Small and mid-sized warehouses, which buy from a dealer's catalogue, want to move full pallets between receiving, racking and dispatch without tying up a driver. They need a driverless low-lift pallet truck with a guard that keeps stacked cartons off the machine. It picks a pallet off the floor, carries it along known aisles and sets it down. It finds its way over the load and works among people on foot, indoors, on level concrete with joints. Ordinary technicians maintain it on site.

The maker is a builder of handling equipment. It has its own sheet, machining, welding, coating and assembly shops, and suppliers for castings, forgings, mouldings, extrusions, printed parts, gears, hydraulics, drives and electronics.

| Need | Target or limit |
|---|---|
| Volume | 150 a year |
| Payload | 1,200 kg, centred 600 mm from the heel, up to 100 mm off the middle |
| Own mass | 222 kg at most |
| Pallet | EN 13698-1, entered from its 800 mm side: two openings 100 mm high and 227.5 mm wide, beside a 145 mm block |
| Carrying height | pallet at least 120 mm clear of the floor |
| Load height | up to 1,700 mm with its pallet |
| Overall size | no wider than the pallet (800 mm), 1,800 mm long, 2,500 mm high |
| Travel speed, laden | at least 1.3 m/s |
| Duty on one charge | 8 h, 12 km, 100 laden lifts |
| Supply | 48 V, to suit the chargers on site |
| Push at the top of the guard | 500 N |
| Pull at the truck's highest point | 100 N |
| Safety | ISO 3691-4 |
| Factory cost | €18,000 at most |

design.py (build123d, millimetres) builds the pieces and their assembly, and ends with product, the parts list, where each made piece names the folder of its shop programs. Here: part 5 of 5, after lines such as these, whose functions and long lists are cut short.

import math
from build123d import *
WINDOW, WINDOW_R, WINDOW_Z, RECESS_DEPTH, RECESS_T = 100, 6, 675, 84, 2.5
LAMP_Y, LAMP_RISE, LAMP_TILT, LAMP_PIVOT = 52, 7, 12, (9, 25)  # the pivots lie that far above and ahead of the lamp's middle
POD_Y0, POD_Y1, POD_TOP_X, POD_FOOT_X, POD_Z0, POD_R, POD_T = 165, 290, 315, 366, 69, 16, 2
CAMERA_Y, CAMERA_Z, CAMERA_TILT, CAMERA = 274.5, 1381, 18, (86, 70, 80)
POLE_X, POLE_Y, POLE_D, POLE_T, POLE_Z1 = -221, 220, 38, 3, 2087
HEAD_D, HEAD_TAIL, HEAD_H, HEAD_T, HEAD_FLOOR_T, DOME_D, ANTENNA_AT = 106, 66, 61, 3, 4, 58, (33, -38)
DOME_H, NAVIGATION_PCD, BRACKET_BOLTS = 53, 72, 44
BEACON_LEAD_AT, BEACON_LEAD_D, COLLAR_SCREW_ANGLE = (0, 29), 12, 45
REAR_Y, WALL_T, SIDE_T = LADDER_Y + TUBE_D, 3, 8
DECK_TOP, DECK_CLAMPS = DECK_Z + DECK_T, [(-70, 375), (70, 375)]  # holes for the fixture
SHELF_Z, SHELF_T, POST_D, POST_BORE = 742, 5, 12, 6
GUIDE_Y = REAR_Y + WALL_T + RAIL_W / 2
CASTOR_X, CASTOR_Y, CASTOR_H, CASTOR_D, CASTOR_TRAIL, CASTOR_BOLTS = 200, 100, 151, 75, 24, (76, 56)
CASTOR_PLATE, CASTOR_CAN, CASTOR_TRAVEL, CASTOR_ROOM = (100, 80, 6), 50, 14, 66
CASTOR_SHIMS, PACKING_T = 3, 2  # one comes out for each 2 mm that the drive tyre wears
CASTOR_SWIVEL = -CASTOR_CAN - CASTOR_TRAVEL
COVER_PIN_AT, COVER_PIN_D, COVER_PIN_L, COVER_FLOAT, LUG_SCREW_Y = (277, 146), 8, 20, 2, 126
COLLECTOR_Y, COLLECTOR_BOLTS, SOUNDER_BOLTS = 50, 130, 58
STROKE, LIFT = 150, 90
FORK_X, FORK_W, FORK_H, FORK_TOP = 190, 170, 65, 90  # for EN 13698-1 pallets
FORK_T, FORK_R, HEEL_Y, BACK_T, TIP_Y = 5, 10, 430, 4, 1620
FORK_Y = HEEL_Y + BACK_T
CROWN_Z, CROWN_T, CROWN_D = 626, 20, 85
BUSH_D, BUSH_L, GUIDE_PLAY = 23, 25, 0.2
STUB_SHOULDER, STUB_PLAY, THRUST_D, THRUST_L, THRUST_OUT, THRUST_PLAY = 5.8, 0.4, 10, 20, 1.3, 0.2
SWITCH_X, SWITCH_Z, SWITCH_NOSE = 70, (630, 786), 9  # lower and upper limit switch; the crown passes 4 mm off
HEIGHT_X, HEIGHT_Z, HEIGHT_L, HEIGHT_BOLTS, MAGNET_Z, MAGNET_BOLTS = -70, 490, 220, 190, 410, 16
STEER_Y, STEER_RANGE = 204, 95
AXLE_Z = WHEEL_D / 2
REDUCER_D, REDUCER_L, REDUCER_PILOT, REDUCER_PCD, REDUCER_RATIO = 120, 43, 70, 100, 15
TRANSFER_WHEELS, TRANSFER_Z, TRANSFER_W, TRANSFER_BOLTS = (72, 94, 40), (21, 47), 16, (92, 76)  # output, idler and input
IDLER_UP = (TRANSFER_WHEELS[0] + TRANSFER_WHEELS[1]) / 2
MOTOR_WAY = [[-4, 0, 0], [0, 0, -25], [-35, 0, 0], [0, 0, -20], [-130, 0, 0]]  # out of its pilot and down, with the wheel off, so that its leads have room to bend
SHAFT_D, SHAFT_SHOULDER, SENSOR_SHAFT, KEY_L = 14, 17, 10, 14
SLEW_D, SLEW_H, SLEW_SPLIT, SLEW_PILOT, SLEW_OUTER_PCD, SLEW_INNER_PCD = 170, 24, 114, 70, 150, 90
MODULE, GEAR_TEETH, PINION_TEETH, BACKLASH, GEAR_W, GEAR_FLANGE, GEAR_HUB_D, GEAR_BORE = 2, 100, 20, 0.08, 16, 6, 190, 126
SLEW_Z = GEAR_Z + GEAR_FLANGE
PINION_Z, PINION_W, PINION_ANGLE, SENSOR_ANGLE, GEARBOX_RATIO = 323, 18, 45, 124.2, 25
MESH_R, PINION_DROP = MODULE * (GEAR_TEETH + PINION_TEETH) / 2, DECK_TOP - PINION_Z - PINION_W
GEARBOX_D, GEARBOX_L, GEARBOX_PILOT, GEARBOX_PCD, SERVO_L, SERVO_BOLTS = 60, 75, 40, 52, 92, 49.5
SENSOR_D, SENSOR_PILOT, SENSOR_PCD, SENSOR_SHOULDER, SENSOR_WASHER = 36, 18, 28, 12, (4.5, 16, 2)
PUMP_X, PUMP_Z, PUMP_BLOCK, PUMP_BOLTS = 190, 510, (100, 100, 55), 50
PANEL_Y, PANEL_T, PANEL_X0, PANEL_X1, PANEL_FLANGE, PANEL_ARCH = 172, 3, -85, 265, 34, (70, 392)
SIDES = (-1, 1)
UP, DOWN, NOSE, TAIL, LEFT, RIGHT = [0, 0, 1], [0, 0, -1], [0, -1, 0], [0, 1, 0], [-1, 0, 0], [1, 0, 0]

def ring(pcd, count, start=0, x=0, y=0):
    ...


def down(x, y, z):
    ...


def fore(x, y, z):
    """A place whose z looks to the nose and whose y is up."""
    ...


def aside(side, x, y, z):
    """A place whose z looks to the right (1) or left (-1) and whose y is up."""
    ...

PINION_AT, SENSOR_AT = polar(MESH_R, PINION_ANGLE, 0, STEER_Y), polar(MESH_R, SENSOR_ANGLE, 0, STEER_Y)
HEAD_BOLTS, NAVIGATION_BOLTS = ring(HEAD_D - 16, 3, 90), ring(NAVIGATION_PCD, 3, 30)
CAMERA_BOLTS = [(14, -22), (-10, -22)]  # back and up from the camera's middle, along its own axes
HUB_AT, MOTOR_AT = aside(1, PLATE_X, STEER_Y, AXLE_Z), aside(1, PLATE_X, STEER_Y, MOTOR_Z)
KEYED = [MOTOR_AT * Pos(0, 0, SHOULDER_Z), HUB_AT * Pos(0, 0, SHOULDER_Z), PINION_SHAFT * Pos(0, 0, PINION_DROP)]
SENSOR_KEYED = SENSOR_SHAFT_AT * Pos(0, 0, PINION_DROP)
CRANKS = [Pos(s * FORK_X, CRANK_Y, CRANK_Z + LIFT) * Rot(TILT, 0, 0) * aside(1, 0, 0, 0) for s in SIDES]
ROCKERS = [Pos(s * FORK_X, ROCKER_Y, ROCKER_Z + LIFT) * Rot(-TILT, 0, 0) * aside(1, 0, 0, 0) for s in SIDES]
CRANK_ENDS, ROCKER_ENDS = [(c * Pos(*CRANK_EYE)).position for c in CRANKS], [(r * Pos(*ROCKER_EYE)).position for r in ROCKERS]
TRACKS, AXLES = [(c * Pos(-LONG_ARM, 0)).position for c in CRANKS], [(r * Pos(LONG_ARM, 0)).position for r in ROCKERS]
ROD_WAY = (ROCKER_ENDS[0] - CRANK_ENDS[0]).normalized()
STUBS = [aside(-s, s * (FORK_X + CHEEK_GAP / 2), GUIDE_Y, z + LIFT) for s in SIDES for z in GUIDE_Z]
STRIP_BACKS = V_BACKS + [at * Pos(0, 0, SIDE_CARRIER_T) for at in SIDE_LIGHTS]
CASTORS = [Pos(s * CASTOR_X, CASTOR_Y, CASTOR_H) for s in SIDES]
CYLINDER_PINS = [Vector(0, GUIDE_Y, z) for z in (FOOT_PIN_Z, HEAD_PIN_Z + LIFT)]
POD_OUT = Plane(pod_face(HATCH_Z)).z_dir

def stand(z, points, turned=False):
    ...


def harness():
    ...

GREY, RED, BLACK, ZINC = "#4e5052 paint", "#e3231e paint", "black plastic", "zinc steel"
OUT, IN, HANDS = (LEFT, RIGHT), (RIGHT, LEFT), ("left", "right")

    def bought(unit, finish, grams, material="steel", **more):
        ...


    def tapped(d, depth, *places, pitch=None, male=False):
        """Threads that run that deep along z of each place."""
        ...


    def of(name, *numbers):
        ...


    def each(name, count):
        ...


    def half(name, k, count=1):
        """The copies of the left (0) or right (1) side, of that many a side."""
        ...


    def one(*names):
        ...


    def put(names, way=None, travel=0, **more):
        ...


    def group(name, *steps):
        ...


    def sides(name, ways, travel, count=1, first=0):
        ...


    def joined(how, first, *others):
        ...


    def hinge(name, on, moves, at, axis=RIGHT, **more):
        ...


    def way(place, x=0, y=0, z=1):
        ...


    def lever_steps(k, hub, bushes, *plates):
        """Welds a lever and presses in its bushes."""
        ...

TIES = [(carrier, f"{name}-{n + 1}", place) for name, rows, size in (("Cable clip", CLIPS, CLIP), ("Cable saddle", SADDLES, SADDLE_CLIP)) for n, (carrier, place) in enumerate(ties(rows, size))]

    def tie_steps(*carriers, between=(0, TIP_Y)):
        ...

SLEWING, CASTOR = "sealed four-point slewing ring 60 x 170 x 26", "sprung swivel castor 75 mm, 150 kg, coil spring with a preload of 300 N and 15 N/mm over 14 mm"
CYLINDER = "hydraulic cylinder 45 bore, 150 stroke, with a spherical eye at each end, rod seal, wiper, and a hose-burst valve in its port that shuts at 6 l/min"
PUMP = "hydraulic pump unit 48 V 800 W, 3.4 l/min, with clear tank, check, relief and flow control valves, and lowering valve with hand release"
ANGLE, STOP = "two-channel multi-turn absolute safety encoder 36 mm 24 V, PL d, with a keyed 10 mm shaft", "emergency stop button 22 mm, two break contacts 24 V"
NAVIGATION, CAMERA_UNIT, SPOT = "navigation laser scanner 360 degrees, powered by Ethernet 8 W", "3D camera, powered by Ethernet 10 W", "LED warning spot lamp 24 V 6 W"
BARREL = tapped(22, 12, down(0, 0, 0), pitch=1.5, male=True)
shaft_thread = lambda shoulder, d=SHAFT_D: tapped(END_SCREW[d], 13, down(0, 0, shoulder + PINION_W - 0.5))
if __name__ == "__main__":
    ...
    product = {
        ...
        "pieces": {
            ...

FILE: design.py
            "Angle encoder": bought(ANGLE, "aluminium", 130, "aluminium", threads=tapped(3, 8, *stand(0, ring(SENSOR_PCD, 3)))),
            "Angle encoder shaft": bought(ANGLE, "steel", 40, threads=shaft_thread(PINION_DROP, SENSOR_SHAFT)),
            "Steering buffer": bought("rubber sleeve 13 x 20 x 20", "black rubber", 4, "rubber NR"),
            "Castor mount": bought(CASTOR, "black paint", 840), "Castor plunger": bought(CASTOR, "steel", 170), "Castor fork": bought(CASTOR, "black paint", 420), "Castor wheel": bought(CASTOR, "#3a3a3a plastic", 280, "TPU"),
            "Lift cylinder": bought(CYLINDER, "black paint", 2100), "Lift piston": bought(CYLINDER, "chrome", 1100), "Cylinder ball": bought(CYLINDER, "steel", 65),
            "Pump block": bought(PUMP, "aluminium", 2000, "aluminium", threads=tapped(8, 15, *[fore(s * PUMP_BOLTS / 2, PUMP_BLOCK[1] / 2, PUMP_BLOCK[2] / 2) for s in SIDES])),
            "Pump motor": bought(PUMP, "black paint", 3600), "Oil tank": bought(PUMP, "white plastic", 750, "HDPE"), "Lowering valve": bought(PUMP, BLACK, 250),
            "Height sensor": bought("magnetic position sensor 160 mm 24 V", "aluminium", 180, "aluminium", threads=tapped(4, 10, *[(0, s * HEIGHT_BOLTS / 2, 0) for s in SIDES])),
            "Height magnet": bought("position magnet in a holder", BLACK, 35, "PA6", threads=tapped(4, 10, *[(0, s * MAGNET_BOLTS / 2, 0) for s in SIDES])),
            "Limit switch": bought("inductive sensor M12 24 V, range 8 mm", "chrome", 28, "brass", threads=tapped(12, SWITCH_NOSE, down(0, 0, 0), pitch=1, male=True)),
            "Pallet switch": bought("photoelectric sensor M12 24 V", "chrome", 25, "brass", threads=tapped(12, BACK_T, down(0, 0, 0), pitch=1, male=True)),
            "Distributor": bought("sensor distributor, three M8 ports, 24 V", BLACK, 90, "PA6"),
            "Navigation scanner": bought(NAVIGATION, BLACK, 400, "aluminium", threads=tapped(4, 9, *stand(0, NAVIGATION_BOLTS, True))),
            "Scanner dome": bought(NAVIGATION, "#8e1a2a plastic", 120, "acrylic"),
            "Antenna": bought("stub antenna 5 GHz", BLACK, 12, "ABS", threads=tapped(6, 10, (0, 0, 0), pitch=0.75, male=True)),
            "Rod antenna": bought("rod antenna 2.4 GHz", BLACK, 15, "ABS", threads=tapped(6, 10, down(0, 0, 0), pitch=0.75, male=True)),
            "Beacon": bought("LED ring beacon 24 V 5 W for a 38 mm pole, flying lead with M8 plug", "#c3c2ff plastic", 190, "PC"),
            "Camera": bought(CAMERA_UNIT, "#8a8c8b paint", 620, "aluminium", threads=tapped(4, 8, *[aside(-s, s * CAMERA[0] / 2, y, z) for y, z in CAMERA_BOLTS for s in SIDES])),
            "Camera window": bought(CAMERA_UNIT, "#1c1e1c plastic", 40, "glass"),
            "Spot lamp": bought(SPOT, "#3a3a3c paint", 260, "aluminium", threads=tapped(5, 8, *[aside(-s, s * WINDOW / 2, *LAMP_PIVOT) for s in SIDES])),
            "Spot lens": bought(SPOT, "#9a9892 plastic", 30, "PC"),
            "Stop button body": bought(STOP, "#f2c500 plastic", 30, "PA6", threads=BARREL), "Stop button": bought(STOP, "#c8202c plastic", 10, "PA6"),
            "Start button": bought("push button 22 mm 24 V", BLACK, 25, "PA6", threads=BARREL),
            "Key switch": bought("key switch 22 mm, flush, 48 V", BLACK, 45, "PA6", threads=BARREL),
            "Button nut": bought("ring nut M22 x 1.5", BLACK, 3, "PA6", threads=tapped(22, 6, (0, 0, 0), pitch=1.5)),
            "Display": bought("touch display 5.7 inch 24 V 5 W with panel clips", BLACK, 300, "PC"),
            "Sounder": bought("piezo sounder 24 V 0.5 W", BLACK, 25, "ABS"),
            "Battery": bought("lithium iron phosphate battery 48 V 46 Ah with protection, thermistors, main relay, 63 A fuse, and a fused 20 A charging port that wakes it", "#2f4f7a paint", 23000, "aluminium"),
            "Charging collector": bought("charging collector, two poles, 48 V 60 A", BLACK, 600, "PA6", threads=tapped(4, 10, *[down(s * COLLECTOR_BOLTS / 2, 0, 0) for s in SIDES])),
            "Isolator": bought("battery isolator switch, two poles, 48 V 100 A, lockable", "#c8202c plastic", 260, "PA6"),
            "Fuse block": bought("fuse block 48 V, two bus bars, with slow fuses of 2 x 40 A, 30 A and 2 x 10 A", BLACK, 340, "PA6"),
            "Contactor": bought("contactor, two poles, 48 V 100 A, with mirror contact, coil 24 V 6 W", "#d8d8d2 plastic", 400, "PA6"),
            "Precharge unit": bought("precharge unit 48 V: two-pole relay with 24 V coil, 22 ohm PTC resistor and 3 A fuse", "#9a9c9e plastic", 70, "PA6"),
            "Safety relay": bought("safety relay 24 V 2 W, PL e, two paths of two force-guided contacts for 4 A each, with feedback contact", "#f2c500 plastic", 130, "PC"),
            "Service socket": bought("touch-proof charging socket 48 V 20 A with pilot contact and sprung lid", BLACK, 90, "PA6"),
            "Servo drive": bought("servo drive 48 V, 25 A, 75 A peak, with brake output and safe torque off", "#b8261f paint", 420, "aluminium"),
            "Computer": bought("fanless industrial computer 24 V 25 W", "#2e3033 paint", 850, "aluminium"),
            "Mounting rail": bought("DIN rail EN 60715 35 x 7.5", ZINC, 70),
            "Converter": bought("DC converter 48 V to 24 V 240 W", "aluminium", 380, "aluminium"),
            "Terminal block": bought("terminal block 24 V 10 A", "#9a9c9e plastic", 90, "PA6"),
            "Safety controller": bought("safety controller 24 V 8 W, PL e, with speed and angle monitor", "#f2c500 plastic", 340, "PC"),
            "Network switch": bought("Ethernet switch, five ports, with power supply to two, 24 V 25 W", "#2e3033 paint", 190, "aluminium"),
            "Radio": bought("wireless LAN client 24 V 5 W", "#3d6fa8 plastic", 150, "PC"),
        },
        "bodies": {
            "chassis": one("Deck"),
            "steered unit": one("Turntable", "Wheel plate", "Ring gear", "Slewing outer ring", "Wheel reducer", "Hub seal", "Traction motor", "Traction brake", "Traction encoder", "Transfer case", "Transfer seal", "Wheel encoder")
            + each("Gusset", 2) + each("Dowel", 2) + each("Turntable screw", 6) + each("Reducer screw", 6) + each("Motor screw", 4) + each("Transfer screw", 4)
            + [name for carrier, name, place in TIES if carrier == "Turntable-1"],
            "drive wheel": one("Wheel reducer output", "Wheel hub", "Tyre") + each("Wheel screw", 6),
            "traction rotor": one("Traction rotor", "Transfer input", "Key", "Motor shaft screw") + ["Shaft washer-2"],
            "transfer idler": one("Transfer idler"),
            "reducer input": one("Wheel reducer input", "Transfer output") + ["Key-2"],
            "steering pinion": one("Steering gearbox output", "Steering pinion", "Shaft washer", "Shaft screw") + ["Key-3"],
            "steering rotor": one("Steering rotor", "Steering gearbox input"),
            "encoder pinion": one("Angle encoder shaft", "Encoder pinion", "Encoder key", "Encoder washer", "Encoder shaft screw"),
            "cylinder": one("Lift cylinder"),
            "ram": one("Lift piston"),
            "carriage": one("Fork back", "Crown plate", "Heel tube", "Pallet switch", "Distributor", "Height magnet") + of("Cylinder lug", 3, 4) + ["Cylinder ball-2", "Link pin-8", "Spiral ring-8", "Chain end-2"]
            + [name for piece in ("Fork", "Toe guard", "Skid", "Conduit", "Outer cheek", "Inner cheek", "Crank pin", "Pin circlip", "Rocker pin", "Fork scanner", "Distributor screw", "Magnet screw",
                                  "Fork back screw", "Conduit grommet") for name in each(piece, 2)]
            + [name for piece in ("Guide stub", "Stub circlip", "Thrust screw", "Fork boss", "Pin set screw", "Fork scanner screw", "Grommet") for name in each(piece, 4)],
            **{f"guide roller {n}": [f"Guide roller-{n}", f"Roller bush-{n}"] for n in range(1, 5)},
            **{f"{hand} {body}": names for k, hand in enumerate(HANDS) for body, names in {
                "crank": half("Lever hub", k) + half("Hub bush", k, 2) + half("Crank cheek", k, 2) + of("Link pin", k + 1, k + 3) + of("Spiral ring", k + 1, k + 3),
                "track roller": of("Guide roller", k + 5) + of("Roller bush", k + 5),
                "rod": half("Push rod", k) + half("Rod eye", k) + half("Left hand eye", k) + half("Eye bush", k, 2) + half("Rod nut", k) + half("Left hand nut", k),
                "rocker": half("Rocker hub", k) + half("Hub bush", k + 2, 2) + half("Rocker lug", k, 2) + half("Rocker arm", k, 2) + half("Roller axle", k) + half("Bearing spacer", k)
                + half("Bearing inner ring", k, 2) + half("Roller shim", k, 2) + of("Link pin", k + 5) + of("Pin circlip", k + 3) + of("Spiral ring", k + 5),
                "load roller": half("Roller core", k) + half("Roller tread", k) + half("Bearing outer ring", k, 2),
                "castor plunger": half("Castor plunger", k),
                "castor fork": half("Castor fork", k),
                "castor wheel": half("Castor wheel", k),
            }.items()},
        },
        "joins": [
            # MAG fillet welds of 4 mm on levers and carriage, 3 mm on the other steel; TIG on the aluminium cover.
            # Crank cheeks and rocker lugs are S690: low-hydrogen wire and little heat.
            # The cylinder's lugs under the deck are welded all round: 5 mm outside and at their ends, 3 mm between them.
            # Screws into metal on the steered unit, the steering gear, the lift and the spot lamp are set with medium thread locker.
            *joined("weld", "Deck-1", *each("Track rib", 2), *each("Side plate", 2), *each("Stop pin", 2), *each("Cylinder lug", 2), "Riser-1", "Rear wall-1"),
            *joined("weld", "Shelf-1", *each("Side plate", 2), *each("Post", 5), *of("Cover pin", 3, 4), "Pole socket-1", "Rear wall-1"),
            *joined("weld", "Socket stay-1", "Side plate-1", "Pole socket-1", "Rear wall-1"),
            *joined("weld", "Rear wall-1", *each("Side plate", 2), *each("Guide rail", 2), *each("Track rib", 2), "Slot filler-1"),
            *joined("weld", "Bumper plate-1", "Bumper band-1", *each("Bumper ear", 2)),
            *joined("weld", "Turntable-1", "Wheel plate-1", *each("Gusset", 2)),
            *joined("weld", "Wheel plate-1", *each("Gusset", 2)),
            *joined("weld", "Fork back-1", *each("Fork", 2), *each("Outer cheek", 2), *each("Inner cheek", 2), "Crown plate-1"),
            *joined("weld", "Heel tube-1", "Fork back-1", *each("Inner cheek", 2), *each("Outer cheek", 2)),
            *joined("weld", "Crown plate-1", *each("Inner cheek", 2), *each("Outer cheek", 2), *of("Cylinder lug", 3, 4)),
            *joined("weld", "Top bar-1", *each("Hoop corner", 2)),
            *joined("weld", "Rung plate-1", *each("Upright", 2), "Top bar-1"),
            *joined("weld", "Pole-1", "Head floor-1"),
            *joined("weld", "Front cover-1", *each("Cover lug", 2), *each("Cover eye", 2)),
            *[join for k, hand in enumerate(("Left", "Right")) for join in [
                *joined("weld", f"Castor ledge-{k + 1}", *half("Track rib", k), *half("Side plate", k), *half("Cover pin", k)),
                *joined("weld", f"Rail stay-{k + 1}", *half("Track rib", k), *half("Side plate", k), "Rear wall-1"),
                *joined("weld", f"{hand} side member-1", *half("Side plate", k), *half("Side member cap", k)),
                *joined("weld", f"Upright-{k + 1}", *half("Hoop corner", k), *half("Nut bar", k)),
                *joined("weld", f"Fork-{k + 1}", *half("Toe guard", k), *half("Skid", k), *half("Conduit", k), *half("Fork boss", k, 2)),
                *joined("weld", f"Outer cheek-{k + 1}", *half("Guide stub", k, 2)),
                *joined("weld", f"Lever hub-{k + 1}", *half("Crank cheek", k, 2)),
                *joined("weld", f"Rocker hub-{k + 1}", *half("Rocker lug", k, 2), *half("Rocker arm", k, 2)),
                *joined("press", f"Roller core-{k + 1}", *half("Bearing outer ring", k, 2)),
                *joined("press", f"Crank pin-{k + 1}", *half("Outer cheek", k)),
                *joined("press", f"Roller axle-{k + 1}", *of("Rocker arm", 3 * k + 1)),
                *joined("press", f"Conduit-{k + 1}", *half("Conduit grommet", k)),
                *joined("press", f"Stop pin-{k + 1}", *half("Steering buffer", k)),
                *joined("overmould", f"Roller tread-{k + 1}", *half("Roller core", k)),
                *joined("glue", f"{hand} light carrier-1", "Front cover-1", "V diffuser-1"),
                *joined("glue", f"Side light carrier-{k + 1}", "Front cover-1", *half("Side diffuser", k)),
            ]],
            *joined("overmould", "Tyre-1", "Wheel hub-1"),
            *joined("glue", "Lamp recess-1", "Front cover-1"),
            *joined("glue", "Spot lens-1", "Spot lamp-1"),  # sealed in by the lamp's maker
            *[[carrier, name, "glue"] for carrier, name, place in TIES],
            ["Battery pad-1", "Rear wall-1", "glue"], ["Battery pad-2", "Battery strap-1", "glue"],
            *[[f"Guide roller-{n}", f"Roller bush-{n}", "press"] for n in range(1, 7)],
            *[join for k, hub in enumerate(each("Lever hub", 2) + each("Rocker hub", 2)) for join in joined("press", hub, *half("Hub bush", k, 2))],
            *[[eye, f"Eye bush-{n + 1}", "press"] for n, eye in enumerate(["Rod eye-1", "Left hand eye-1", "Rod eye-2", "Left hand eye-2"])],
            *[[f"Stub circlip-{n}", f"Guide stub-{n}", "snap"] for n in range(1, 5)],
            *[[clip, pin_copy, "snap"] for clip, pin_copy in zip(each("Pin circlip", 4) + each("Spiral ring", 8), each("Crank pin", 2) + each("Roller axle", 2) + each("Link pin", 8))],
            *joined("press", "Turntable-1", *each("Dowel", 2)),
            *joined("press", "Pole socket-1", "Pole dowel-1"),
            *joined("press", "Riser-1", *each("Riser grommet", 2)),
            *joined("press", "Wheel reducer-1", "Hub seal-1"),
            *joined("press", "Transfer case-1", "Transfer seal-1"),
            # Nuts and standoffs are self-clinching: the sheet flows into their groove
            *joined("press", "Scanner hanger-1", *each("Hanger nut", 2), *each("Sounder nut", 2)),
            *joined("press", "Electronics plate-1", *each("Plate nut", 4), *each("Unit nut", 22), *each("Standoff", 4), *each("Slot grommet", 3)),
            *joined("press", "Camera bracket-1", *each("Bracket nut", 2)),
            *joined("press", "Rear wall-1", "Strap nut-1", *each("Wall grommet", 2)),
            *[[f"Grommet-{n + 1}", wall, "press"] for n, wall in enumerate(one("Fork back") * 2 + each("Inner cheek", 2) + one("Head floor"))],
            *joined("press", "Right side member-1", *each("Side member nut", 10)),
            *[[name, "Mounting rail-1", "snap"] for name in one("Converter", "Terminal block", "Safety controller", "Network switch", "Radio")],
            ["Display-1", "Top cover-1", "snap"],
        ],
        "joints": [
            hinge("steering", "chassis", "steered unit", (0, STEER_Y, SLEW_Z + SLEW_H / 2), UP, range=[-STEER_RANGE, STEER_RANGE]),
            hinge("traction", "steered unit", "drive wheel", (0, STEER_Y, AXLE_Z)),
            hinge("reducer input", "steered unit", "reducer input", HUB_AT.position),
            hinge("transfer idler", "steered unit", "transfer idler", (HUB_AT * Pos(0, IDLER_UP)).position),
            hinge("traction rotor", "steered unit", "traction rotor", MOTOR_AT.position),
            hinge("steering pinion", "chassis", "steering pinion", (*PINION_AT, DECK_TOP), UP),
            hinge("steering rotor", "chassis", "steering rotor", (*PINION_AT, DECK_TOP + GEARBOX_L), UP),
            hinge("encoder pinion", "chassis", "encoder pinion", (*SENSOR_AT, DECK_TOP), UP),
            {"name": "lift", "type": "slide", "on": "chassis", "moves": "carriage", "at": [0, GUIDE_Y, CROWN_Z], "axis": UP, "range": [-LIFT, STROKE - LIFT]},
            hinge("cylinder foot", "chassis", "cylinder", CYLINDER_PINS[0]),
            {"name": "ram", "type": "slide", "on": "cylinder", "moves": "ram", "at": list(CYLINDER_PINS[1]), "axis": UP, "range": [-LIFT, STROKE - LIFT]},
            *[hinge(f"guide roller {n + 1}", "carriage", f"guide roller {n + 1}", (at * Pos(0, 0, STUB_SHOULDER + BUSH_L / 2)).position) for n, at in enumerate(STUBS)],
            *[joint for k, hand in enumerate(HANDS) for joint in [
                hinge(f"{hand} crank", "carriage", f"{hand} crank", CRANKS[k].position),
                hinge(f"{hand} track roller", f"{hand} crank", f"{hand} track roller", TRACKS[k]),
                hinge(f"{hand} rod", f"{hand} crank", f"{hand} rod", CRANK_ENDS[k]),
                hinge(f"{hand} rocker", "carriage", f"{hand} rocker", ROCKERS[k].position),
                hinge(f"{hand} load roller", f"{hand} rocker", f"{hand} load roller", AXLES[k]),
                # Each castor is shimmed until it just touches the floor; its own spring holds the plunger on the lower stop.
                # Pressed right in, the two take 1,110 N off the drive wheel, which keeps 900 N of the empty truck's weight
                {"name": f"{hand} castor spring", "type": "slide", "on": "chassis", "moves": f"{hand} castor plunger", "at": list((CASTORS[k] * Pos(0, 0, 6 - CASTOR_CAN)).position), "axis": UP, "range": [0, CASTOR_TRAVEL],
                 "holds_by": half("Castor plunger", k) + half("Castor mount", k)},
                hinge(f"{hand} castor swivel", f"{hand} castor plunger", f"{hand} castor fork", (CASTORS[k] * Pos(0, 0, CASTOR_SWIVEL + 6)).position, UP),
                hinge(f"{hand} castor wheel", f"{hand} castor fork", f"{hand} castor wheel", (SIDES[k] * CASTOR_X, CASTOR_Y + CASTOR_TRAIL, CASTOR_D / 2)),
            ]],
        ],
        "stops": [{"joint": "lift", "at": end, "between": one("Lift piston", "Lift cylinder")} for end in (-LIFT, STROKE - LIFT)]
        + [{"joint": f"{hand} castor spring", "at": end, "between": half("Castor plunger", k) + half("Castor mount", k)} for k, hand in enumerate(HANDS) for end in (0, CASTOR_TRAVEL)],

        "loops": [loop for k, hand in enumerate(HANDS) for loop in [
            {"between": ["chassis", f"{hand} track roller"], "type": "slot", "at": list(TRACKS[k]), "axis": RIGHT, "along": TAIL},
            {"between": [f"{hand} rod", f"{hand} rocker"], "at": list(ROCKER_ENDS[k]), "axis": RIGHT},
        ]] + [{"between": ["ram", "carriage"], "at": list(CYLINDER_PINS[1]), "axis": RIGHT}],
        "couples": [
            {"follows": "reducer input", "drive": "traction", "ratio": REDUCER_RATIO, "between": one("Wheel reducer input", "Wheel reducer output"), "unit": True},
            {"follows": "transfer idler", "drive": "reducer input", "ratio": -TRANSFER_WHEELS[0] / TRANSFER_WHEELS[1], "between": one("Transfer idler", "Transfer output"), "unit": True},
            {"follows": "traction rotor", "drive": "transfer idler", "ratio": -TRANSFER_WHEELS[1] / TRANSFER_WHEELS[2], "between": one("Transfer input", "Transfer idler"), "unit": True},
            {"follows": "steering pinion", "drive": "steering", "ratio": -GEAR_TEETH / PINION_TEETH, "between": one("Steering pinion", "Ring gear")},
            {"follows": "steering rotor", "drive": "steering pinion", "ratio": GEARBOX_RATIO, "between": one("Steering gearbox input", "Steering gearbox output"), "unit": True},
            {"follows": "encoder pinion", "drive": "steering", "ratio": -GEAR_TEETH / PINION_TEETH, "between": one("Encoder pinion", "Ring gear")},
        ],
        "drives": [
            {"joint": "traction", "by": one("Traction motor", "Traction rotor"), "rated": 47, "peak": 142, "speed": 955, "brake": True},  # 2 N m, 6 at peak, and 4,300 rpm through 27:1 at 88%; the brake gives 216 N m, 15% of the laden weight
            {"joint": "steering", "by": one("Steering motor", "Steering rotor"), "rated": 70, "peak": 120, "speed": 90, "brake": False},  # 0.64 N m through 125:1 at 88%; the stop pins stand 5 degrees beyond the range
            {"joint": "lift", "by": one("Lift cylinder", "Lift piston"), "rated": 17500, "peak": 19000, "speed": 35, "brake": True},  # 110 and 120 bar; the check valve holds
        ],
        "tools": [{"on": "Fork back-1", "at": [0, FORK_Y + 600, FORK_TOP + LIFT], "payload_kg": 1200}],
        "carries": [{"on": each("Fork", 2), "newtons": 11800}],
        "rolls": {"along": NOSE, "driven_by": "traction", "wheels": [["traction", "Tyre-1"], *[[f"{hand} {joint}", f"{tyre}-{k + 1}"] for k, hand in enumerate(HANDS)
                                                                                               for joint, tyre in (("load roller", "Roller tread"), ("castor wheel", "Castor wheel"))]]},
        "order": [
            # Chassis weldment. The deck comes machined, and is bolted to the jig by the slewing ring's seat; each pair of cylinder lugs is welded on a jig pin; the rails' tracks are finished when it is whole
            put(one("Deck")), put(each("Track rib", 2), DOWN, 30), put(each("Castor ledge", 2), NOSE, 230), put(each("Cover pin", 2), DOWN, 25), put(each("Stop pin", 2), DOWN, 15), put(one("Riser"), DOWN, 20),
            put(each("Rail stay", 2), TAIL, 70), *sides("Side plate", OUT, 20), put(one("Socket stay"), RIGHT, 20),
            put(one("Shelf"), UP, 20), put(one("Pole socket"), UP, 60), put(each("Post", 5), UP, 20), put(of("Cover pin", 3, 4), DOWN, 25), put(one("Rear wall"), TAIL, 80), put(each("Guide rail", 2), TAIL, 20),
            put(each("Cylinder lug", 2), DOWN, 20), put(one("Slot filler"), UP, 10),
            group("right side member", put(one("Right side member")), put(each("Side member nut", 10), -POD_OUT, 10)),
            put(one("Left side member"), LEFT, 20), put(["@right side member"], RIGHT, 20), put(each("Side member cap", 2), UP, 20), put(one("Strap nut") + each("Wall grommet", 2), TAIL, 10),
            put(["Riser grommet-1"], DOWN, 10), put(one("Pole dowel"), path=[[0, 15, 0], [60, 0, 0], [0, -270, 0]]), *tie_steps("Rear wall-1", "Side plate-1", "Track rib-2"), *tie_steps("Deck-1", between=(PANEL_Y, REAR_Y)),
            # Hydraulics and lift sensors
            put(one("Lift cylinder", "Lift piston") + each("Cylinder ball", 2), TAIL, 70), put(["Link pin-7"], RIGHT, 55), put(["Spiral ring-7"], in_place="wound"),
            put(one("Chain end"), TAIL, 15), put(each("Chain screw", 2), NOSE, 15),
            put(one("Pump block", "Pump motor", "Oil tank", "Lowering valve"), NOSE, 340), put(each("Pump screw", 2), TAIL, 20),
            put(one("Height sensor"), TAIL, 70), put(each("Height sensor screw", 2), NOSE, 15), put(each("Limit switch", 2), NOSE, 15), put(each("Switch nut", 2), TAIL, 15),
            # Rollers and cranks
            *[step for n in range(1, 7) for step in [group(f"roller {n}", put(of("Guide roller", n)), put(of("Roller bush", n), RIGHT, 30))]],
            *[step for k, hand in enumerate(HANDS) for step in [
                put([f"@roller {k + 5}"], IN[k], 30),
                group(f"{hand} crank", *lever_steps(k, "Lever hub", 0, "Crank cheek")), put([f"@{hand} crank"], TAIL, 220),
                put(of("Link pin", k + 1), IN[k], 55), put(of("Spiral ring", k + 1), in_place="wound"),
            ]],
            # Carriage
            group("carriage", put(one("Fork back")), put(each("Fork", 2), TAIL, 30), put(each("Toe guard", 2), DOWN, 45), put(each("Conduit", 2), DOWN, 70),
                  put(each("Skid", 2), DOWN, 20), put(each("Fork boss", 4), DOWN, 40), put(one("Heel tube"), NOSE, 30),
                  put(each("Inner cheek", 2), NOSE, 40), put(each("Outer cheek", 2), NOSE, 40), put(one("Crown plate"), UP, 20), put(of("Cylinder lug", 3, 4), NOSE, 55), *sides("Guide stub", IN, 15, 2),
                  *[put([f"@roller {n + 1}"], IN[n // 2], 35) for n in range(4)], *sides("Stub circlip", IN, 10, 2),
                  put(each("Fork scanner", 2), path=[[0, -140, 0], [0, 0, -80]]), put(each("Fork scanner screw", 4), UP, 15), put(one("Pallet switch"), NOSE, 10),
                  put(each("Grommet", 2), NOSE, 10), *sides("Grommet", IN, 10, first=2), put(each("Conduit grommet", 2), TAIL, 10),
                  put(one("Distributor"), NOSE, 60), put(each("Distributor screw", 2), NOSE, 12), put(one("Height magnet"), RIGHT, 20), put(each("Magnet screw", 2), LEFT, 20),
                  put(["Chain end-2"], NOSE, 25), put(each("Fork back screw", 2), TAIL, 15)),
            put(["@carriage"], UP, 700), *sides("Thrust screw", OUT, 50, 2), put(["Link pin-8"], path=[[52, 0, 0], [0, 90, 0]]), put(["Spiral ring-8"], in_place="wound"),
            *sides("Crank pin", OUT, 185), *sides("Pin circlip", IN, 10),
            *[step for k, hand in enumerate(HANDS) for step in [
                group(f"{hand} load roller", put(half("Roller core", k)), put(half("Roller tread", k), in_place="poured"),
                      put(of("Bearing outer ring", 2 * k + 1) + of("Bearing inner ring", 2 * k + 1), LEFT, 20), put(half("Bearing spacer", k), RIGHT, 80),
                      put(of("Bearing outer ring", 2 * k + 2) + of("Bearing inner ring", 2 * k + 2), RIGHT, 20)),
                group(f"{hand} rod", put(half("Push rod", k)), *[step for n, lock, eye, end in ((2 * k + 1, "Rod nut", "Rod eye", -ROD_WAY), (2 * k + 2, "Left hand nut", "Left hand eye", ROD_WAY)) for step in [
                    put(half(lock, k), end, 45), put(half(eye, k), end, 35), put(of("Eye bush", n), RIGHT, 30)]]),
                group(f"{hand} rocker", *lever_steps(k, "Rocker hub", 4, "Rocker lug", "Rocker arm"), put([f"@{hand} load roller"], TAIL, 90), put(half("Roller shim", k, 2), TAIL, 60),
                      put(half("Roller axle", k), OUT[k], 125), put(of("Pin circlip", k + 3), IN[k], 10),
                      put([f"@{hand} rod"], UP, 50), put(of("Link pin", k + 5), OUT[k], 50), put(of("Spiral ring", k + 5), in_place="wound")),
                put([f"@{hand} rocker"], DOWN, 100), put(half("Rocker pin", k), OUT[k], 180), put(half("Pin set screw", k, 2), DOWN, 12),
                put(of("Link pin", k + 3), OUT[k], 120), put(of("Spiral ring", k + 3), in_place="wound"),
            ]],
            # Steered unit and steering drive
            put(one("Steering gearbox", "Steering gearbox output", "Steering gearbox input"), UP, 40), put(each("Gearbox screw", 4), DOWN, 25),
            put(one("Steering motor", "Steering rotor"), UP, 30), put(each("Steering motor screw", 4), UP, 110),
            put(one("Angle encoder", "Angle encoder shaft"), UP, 50), put(each("Encoder screw", 3), DOWN, 20),
            put(["Key-3"], way(KEYED[2], 1, 0, 0), 10), put(one("Steering pinion"), DOWN, 25), put(one("Shaft washer"), DOWN, 10), put(one("Shaft screw"), DOWN, 15),
            put(one("Encoder key"), way(SENSOR_KEYED, 1, 0, 0), 10), put(one("Encoder pinion"), DOWN, 25), put(one("Encoder washer"), DOWN, 10), put(one("Encoder shaft screw"), DOWN, 15),
            put(each("Steering buffer", 2), DOWN, 25),
            group("steered unit", put(one("Turntable")), put(one("Wheel plate"), DOWN, 20), put(each("Gusset", 2), LEFT, 30), put(each("Dowel", 2), UP, 20), put(one("Ring gear"), UP, 10),
                  put(one("Slewing outer ring", "Slewing inner ring"), UP, 25), put(each("Turntable screw", 6), DOWN, 40), *tie_steps("Turntable-1"),
                  group("reducer", put(one("Wheel reducer", "Wheel reducer output", "Wheel reducer input")), put(one("Hub seal"), LEFT, 30)),
                  put(["@reducer"], LEFT, 50), put(each("Reducer screw", 6), RIGHT, 30),
                  put(one("Traction motor", "Traction rotor", "Traction brake", "Traction encoder"), path=MOTOR_WAY), put(each("Motor screw", 4), RIGHT, 25), put(each("Key", 2), TAIL, 10),
                  put(one("Transfer input"), RIGHT, 30), put(["Shaft washer-2"], RIGHT, 10), put(one("Motor shaft screw"), RIGHT, 15),
                  group("transfer gearbox", put(one("Transfer case", "Transfer idler", "Transfer output", "Wheel encoder")), put(one("Transfer seal"), LEFT, 15)),
                  put(["@transfer gearbox"], RIGHT, 35), put(each("Transfer screw", 4), RIGHT, 50),
                  # The wheel goes on last, and comes off for a new tyre with all else in place
                  group("wheel", put(one("Wheel hub")), put(one("Tyre"), in_place="poured")),
                  put(["@wheel"], path=[[-10, 0, 0], [0, 0, -6], [-50, 0, 0], [0, 0, -170]]), put(each("Wheel screw", 6), LEFT, 30)),
            put(["@steered unit"], DOWN, 350), put(each("Slewing screw", 6), UP, 30),
            # Castors, low scanners and bumper
            *[put(of("Castor shim", k, k + CASTOR_SHIMS), NOSE, 100) for k in range(CASTOR_SHIMS, 0, -1)],
            *[put([f"Castor {part}-{n}" for part in ("mount", "plunger", "fork", "wheel")], NOSE, 170) for n in (1, 2)], put(each("Castor screw", 8), DOWN, 20),
            group("front scanner", put(one("Scanner hanger")), put(each("Hanger nut", 2), DOWN, 10), put(each("Sounder nut", 2), TAIL, 10), put(one("Front scanner"), DOWN, 20),
                  put(each("Front scanner screw", 4), UP, 15), put(one("Sounder"), NOSE, 30), put(each("Sounder screw", 2), NOSE, 15)),
            put(["@front scanner"], NOSE, 100), put(["Scanner shim-3"], NOSE, 40), put(each("Hanger screw", 2), UP, 30),
            *[step for k, hand in enumerate(HANDS) for step in [
                group(f"{hand} scanner", put(half("Side scanner", k)), put(half("Scanner bracket", k), UP, 15), put(half("Side scanner screw", k, 4), UP, 15),
                      put(half("Scanner spacer", k), UP, 15), put(half("Scanner shim", k), UP, 15)),
                put([f"@{hand} scanner"], DOWN, 150), put(half("Ledge screw", k, 2), DOWN, 35)]],
            group("bumper", put(one("Bumper plate")), put(one("Bumper band"), DOWN, 20), put(each("Bumper ear", 2), DOWN, 50), put(one("Charging collector"), DOWN, 50), put(each("Collector screw", 2), UP, 15)),
            put(["@bumper"], path=[[0, 0, -6], [0, -320, 0]]), put(each("Bumper shim", 2), DOWN, 30), *sides("Foot", OUT, 70), *sides("Bumper screw", IN, 40, 2),
            # Supply and controls
            put(one("Battery tray"), NOSE, 320), put(each("Tray screw", 4), UP, 15), put(["Battery pad-1"], NOSE, 20), put(one("Battery"), NOSE, 330),
            group("strap", put(one("Battery strap")), put(["Battery pad-2"], DOWN, 15)), put(["@strap"], path=[[0, 0, 15], [0, -330, 0]]),
            put(["Strap screw-1"], UP, 15), put(["Strap screw-2"], NOSE, 15),
            group("electronics", put(one("Electronics plate")), put(of("Plate nut", 1, 2), UP, 10), put(of("Plate nut", 3, 4), DOWN, 10), put(each("Unit nut", 22), TAIL, 10), put(each("Standoff", 4), TAIL, 15),
                  put(each("Slot grommet", 3), NOSE, 10),
                  put(one("Fuse block", "Precharge unit", "Safety relay", "Computer", "Mounting rail") + each("Contactor", 3) + each("Servo drive", 2), NOSE, 20), put(each("Unit screw", 20), NOSE, 15),
                  put(one("Converter", "Terminal block", "Safety controller", "Network switch", "Radio"), NOSE, 20), put(one("Output board"), NOSE, 20), put(each("Board screw", 4), NOSE, 12),
                  put(one("Loop clamp"), TAIL, 20), put(each("Harness screw", 2), NOSE, 12), put(one("Tie bar"), NOSE, 80), put(of("Harness screw", 3, 4), NOSE, 12), *tie_steps("Electronics plate-1", "Tie bar-1")),
            put(["@electronics"], path=[[0, -3, 0], [0, -210, 0]]), put(["Plate screw-1"], DOWN, 20), put(["Plate screw-2"], path=[[0, 0, -20], [0, -200, 0]]),
            put(each("Packing washer", 2), NOSE, 35), put(each("Shelf screw", 2), UP, 20),
            put(["Riser grommet-2"], UP, 10), *tie_steps("Shelf-1", "Scanner hanger-1"), *tie_steps("Deck-1", between=(0, PANEL_Y)),
            put(one("Isolator"), POD_OUT, 55), put(each("Isolator screw", 4), POD_OUT, 12), put(one("Hatch"), POD_OUT, 15), put(each("Hatch screw", 2), POD_OUT, 10),
            put(one("Service socket"), POD_OUT, 45), put(each("Service socket screw", 4), POD_OUT, 12),
            # Ladder frame
            group("ladder frame", put(one("Top bar")), *sides("Hoop corner", OUT, 30), put(each("Upright", 2), DOWN, 30), put(each("Nut bar", 2), DOWN, 115), put(one("Rung plate"), TAIL, 20),
                  group("camera", put(one("Camera bracket")), put(each("Bracket nut", 2), NOSE, 10), put(one("Camera", "Camera window"), NOSE, 100), *sides("Camera screw", OUT, 12, 2)),
                  put(["@camera"], NOSE, 60), put(each("Bracket screw", 2), TAIL, 12), *tie_steps("Rung plate-1")),
            put(["@ladder frame"], UP, 180), put(each("Ladder shim", 2), UP, 125), *sides("Ladder screw", OUT, 25, 2),
            # Pole
            group("pole", put(one("Pole")), put(one("Head floor"), UP, 20), put(["Grommet-5"], UP, 10), put(one("Antenna"), DOWN, 15), put(one("Antenna nut"), UP, 10),
                  group("head", put(one("Head shell")), put(one("Navigation scanner", "Scanner dome"), DOWN, 120), put(each("Navigation scanner screw", 3), UP, 15)),
                  put(["@head"], UP, 20), put(each("Head screw", 3), DOWN, 15),
                  put(["Beacon collar-1"], DOWN, 1400), put(["Collar set screw-1"], way(Rot(0, 0, COLLAR_SCREW_ANGLE), 0, 1, 0), 25), put(one("Beacon"), DOWN, 1400), put(["Beacon collar-2"], DOWN, 1300),
                  put(["Collar set screw-2"], way(Rot(0, 0, COLLAR_SCREW_ANGLE), 0, 1, 0), 25)),
            put(["@pole"], UP, 100), put(each("Pole set screw", 2), NOSE, 10), put(of("Pole set screw", 3, 4), RIGHT, 10),
            # Front cover with its lights
            group("front cover", put(one("Front cover")), put(each("Cover lug", 2), TAIL, 60), put(each("Cover eye", 2), TAIL, 60),
                  put(one("Left light carrier"), TAIL, 40), put(one("Right light carrier"), TAIL, 40), put(one("V diffuser"), NOSE, 20), *sides("Side light carrier", IN, 20), *sides("Side diffuser", OUT, 10),
                  *[put([board], way(at), 15) for board, at in zip(each("V light board", 2) + each("Side light board", 2), STRIP_BACKS)],
                  *[put(half("Strip screw", k, 2), way(at), 10) for k, at in enumerate(STRIP_BACKS)],
                  group("spot", put(one("Lamp recess")), put(one("Spot lamp", "Spot lens"), NOSE, 90), *sides("Lamp washer", OUT, 5), *sides("Lamp screw", OUT, 15)), put(["@spot"], TAIL, 30)),
            put(["@front cover"], path=[[0, 0, COVER_PIN_L - SHELF_T + 1], [0, -170, 0]]), put(each("Lug screw", 2), UP, 15),
            # Top cover
            group("top cover", put(one("Top cover")), put(each("Stop button body", 2) + each("Stop button", 2), UP, 45), put(one("Start button", "Key switch"), UP, 45), put(each("Button nut", 4), DOWN, 45),
                  put(one("Display"), UP, 35), put(one("Rod antenna"), UP, 15), put(["Antenna nut-2"], DOWN, 10)),
            put(["@top cover"], path=[[0, 0, 49], [0, -340, 0]]), put(each("Cover screw", 4), UP, 65),
        ],
        # Rails. 48 V from the battery (46 Ah, 63 A fuse) through the isolator on the right side member to the fuse block's first bus bar, and through the main contactor to its second, in 2 x 10 mm2.
        #   First bus bar: converter, 10 A fuse, 2 x 1.5 mm2; charging contactor and collector (30 A), 40 A fuse, 2 x 6 mm2. The collector is dead until the safety controller sees the truck at rest.
        #   Second bus bar: traction drive (22 A, 70 A for 3 s), 40 A fuse, 2 x 6 mm2; pump contactor and motor (22 A), 30 A fuse, 2 x 4 mm2; steering drive (5 A, 15 A peak), 10 A fuse, 2 x 1.5 mm2.
        #   The precharge unit bridges the main contactor: 22 ohm fill the drives' 4 mF with 2.2 A at most, and the contactor closes after 0.5 s, on less than 1 V.
        #   The key switch opens the battery's main relay, and so all of these. 24 V, 10 A from the converter through the terminal block to computer, safety controller, network switch, radio and output board.
        #   A flat truck is charged where it stands, at the service socket on the right side member: 20 A in 2 x 2.5 mm2 straight to the battery's fused charging port, past main relay, isolator and contactors.
        #   The charger's voltage wakes the battery's protection; while the socket's pilot contact is made, the battery reports it on the CAN bus and the truck doesn't drive.
        # Traction motor and its encoder: traction drive, a cable each. Steering motor and its encoder: steering drive, a cable each.
        # Brake, 24 V, 1 A: from the traction drive's brake output through the safety relay's first path, which breaks both its wires, on a lead of its own.
        # Coil of the pump contactor: from the output board through the safety relay's second path.
        # Safety controller: both stop buttons on two channels, start button, front and side scanners, wheel encoder, both channels of the angle encoder, limit switches, and by the chain cable both fork scanners and the pallet switch.
        #   It supplies these, and switches the safety relay, the lowering valve, the precharge unit and the main and charging contactors.
        #   On every stop it takes torque off both drives, shuts the lowering valve and drops the safety relay, so that the brake falls and the pump stops whatever drive and output board do.
        #   A stop button or a fault opens the main contactor too; a scanner's stop leaves it closed. Nothing restarts until the relay's feedback contact and the open contactors' mirror contacts are made.
        #   From wheel speed and steering angle it picks the scanners' fields, and trips above 1.5 m/s nose first, above 0.15 m/s2 in a bend, and above 0.3 m/s forks first, where the fork scanners are only an aid (ISO 3691-4).
        # Network switch: computer, safety controller and radio; it powers the navigation scanner and the 3D camera. Computer: display, height sensor, CAN bus to drives and battery, serial line to the output board.
        # Output board, 24 V, 2 A: four light strips, spot lamp, beacon, sounder and the lift command. There is no fan.
        # The first of the cables is the hydraulic hose from pump to cylinder, DN5 for 160 bar, and the second the energy chain round the carriage's lead
        "cables": harness(),
        "show": [
            {"move": {"lift": -LIFT}, "seconds": 1},
            {"move": {"traction": -400}, "seconds": 1.3},
            {"move": {"lift": STROKE - LIFT}, "seconds": 1.3},
            {"light": True, "seconds": 0.2},
            {"move": {"traction": 0}, "seconds": 1.3},
            {"move": {"steering": 90}, "seconds": 0.7},
            {"move": {"steering": -45}, "seconds": 0.7},
            {"move": {"steering": 0, "lift": 0}, "seconds": 0.6},
        ],
        "spec": {"grams": 222000, "size": [2 * POD_FOOT_X, TIP_Y, POLE_Z1 + HEAD_FLOOR_T + HEAD_H + DOME_H], "volts": 48, "run_hours": 8},
    }
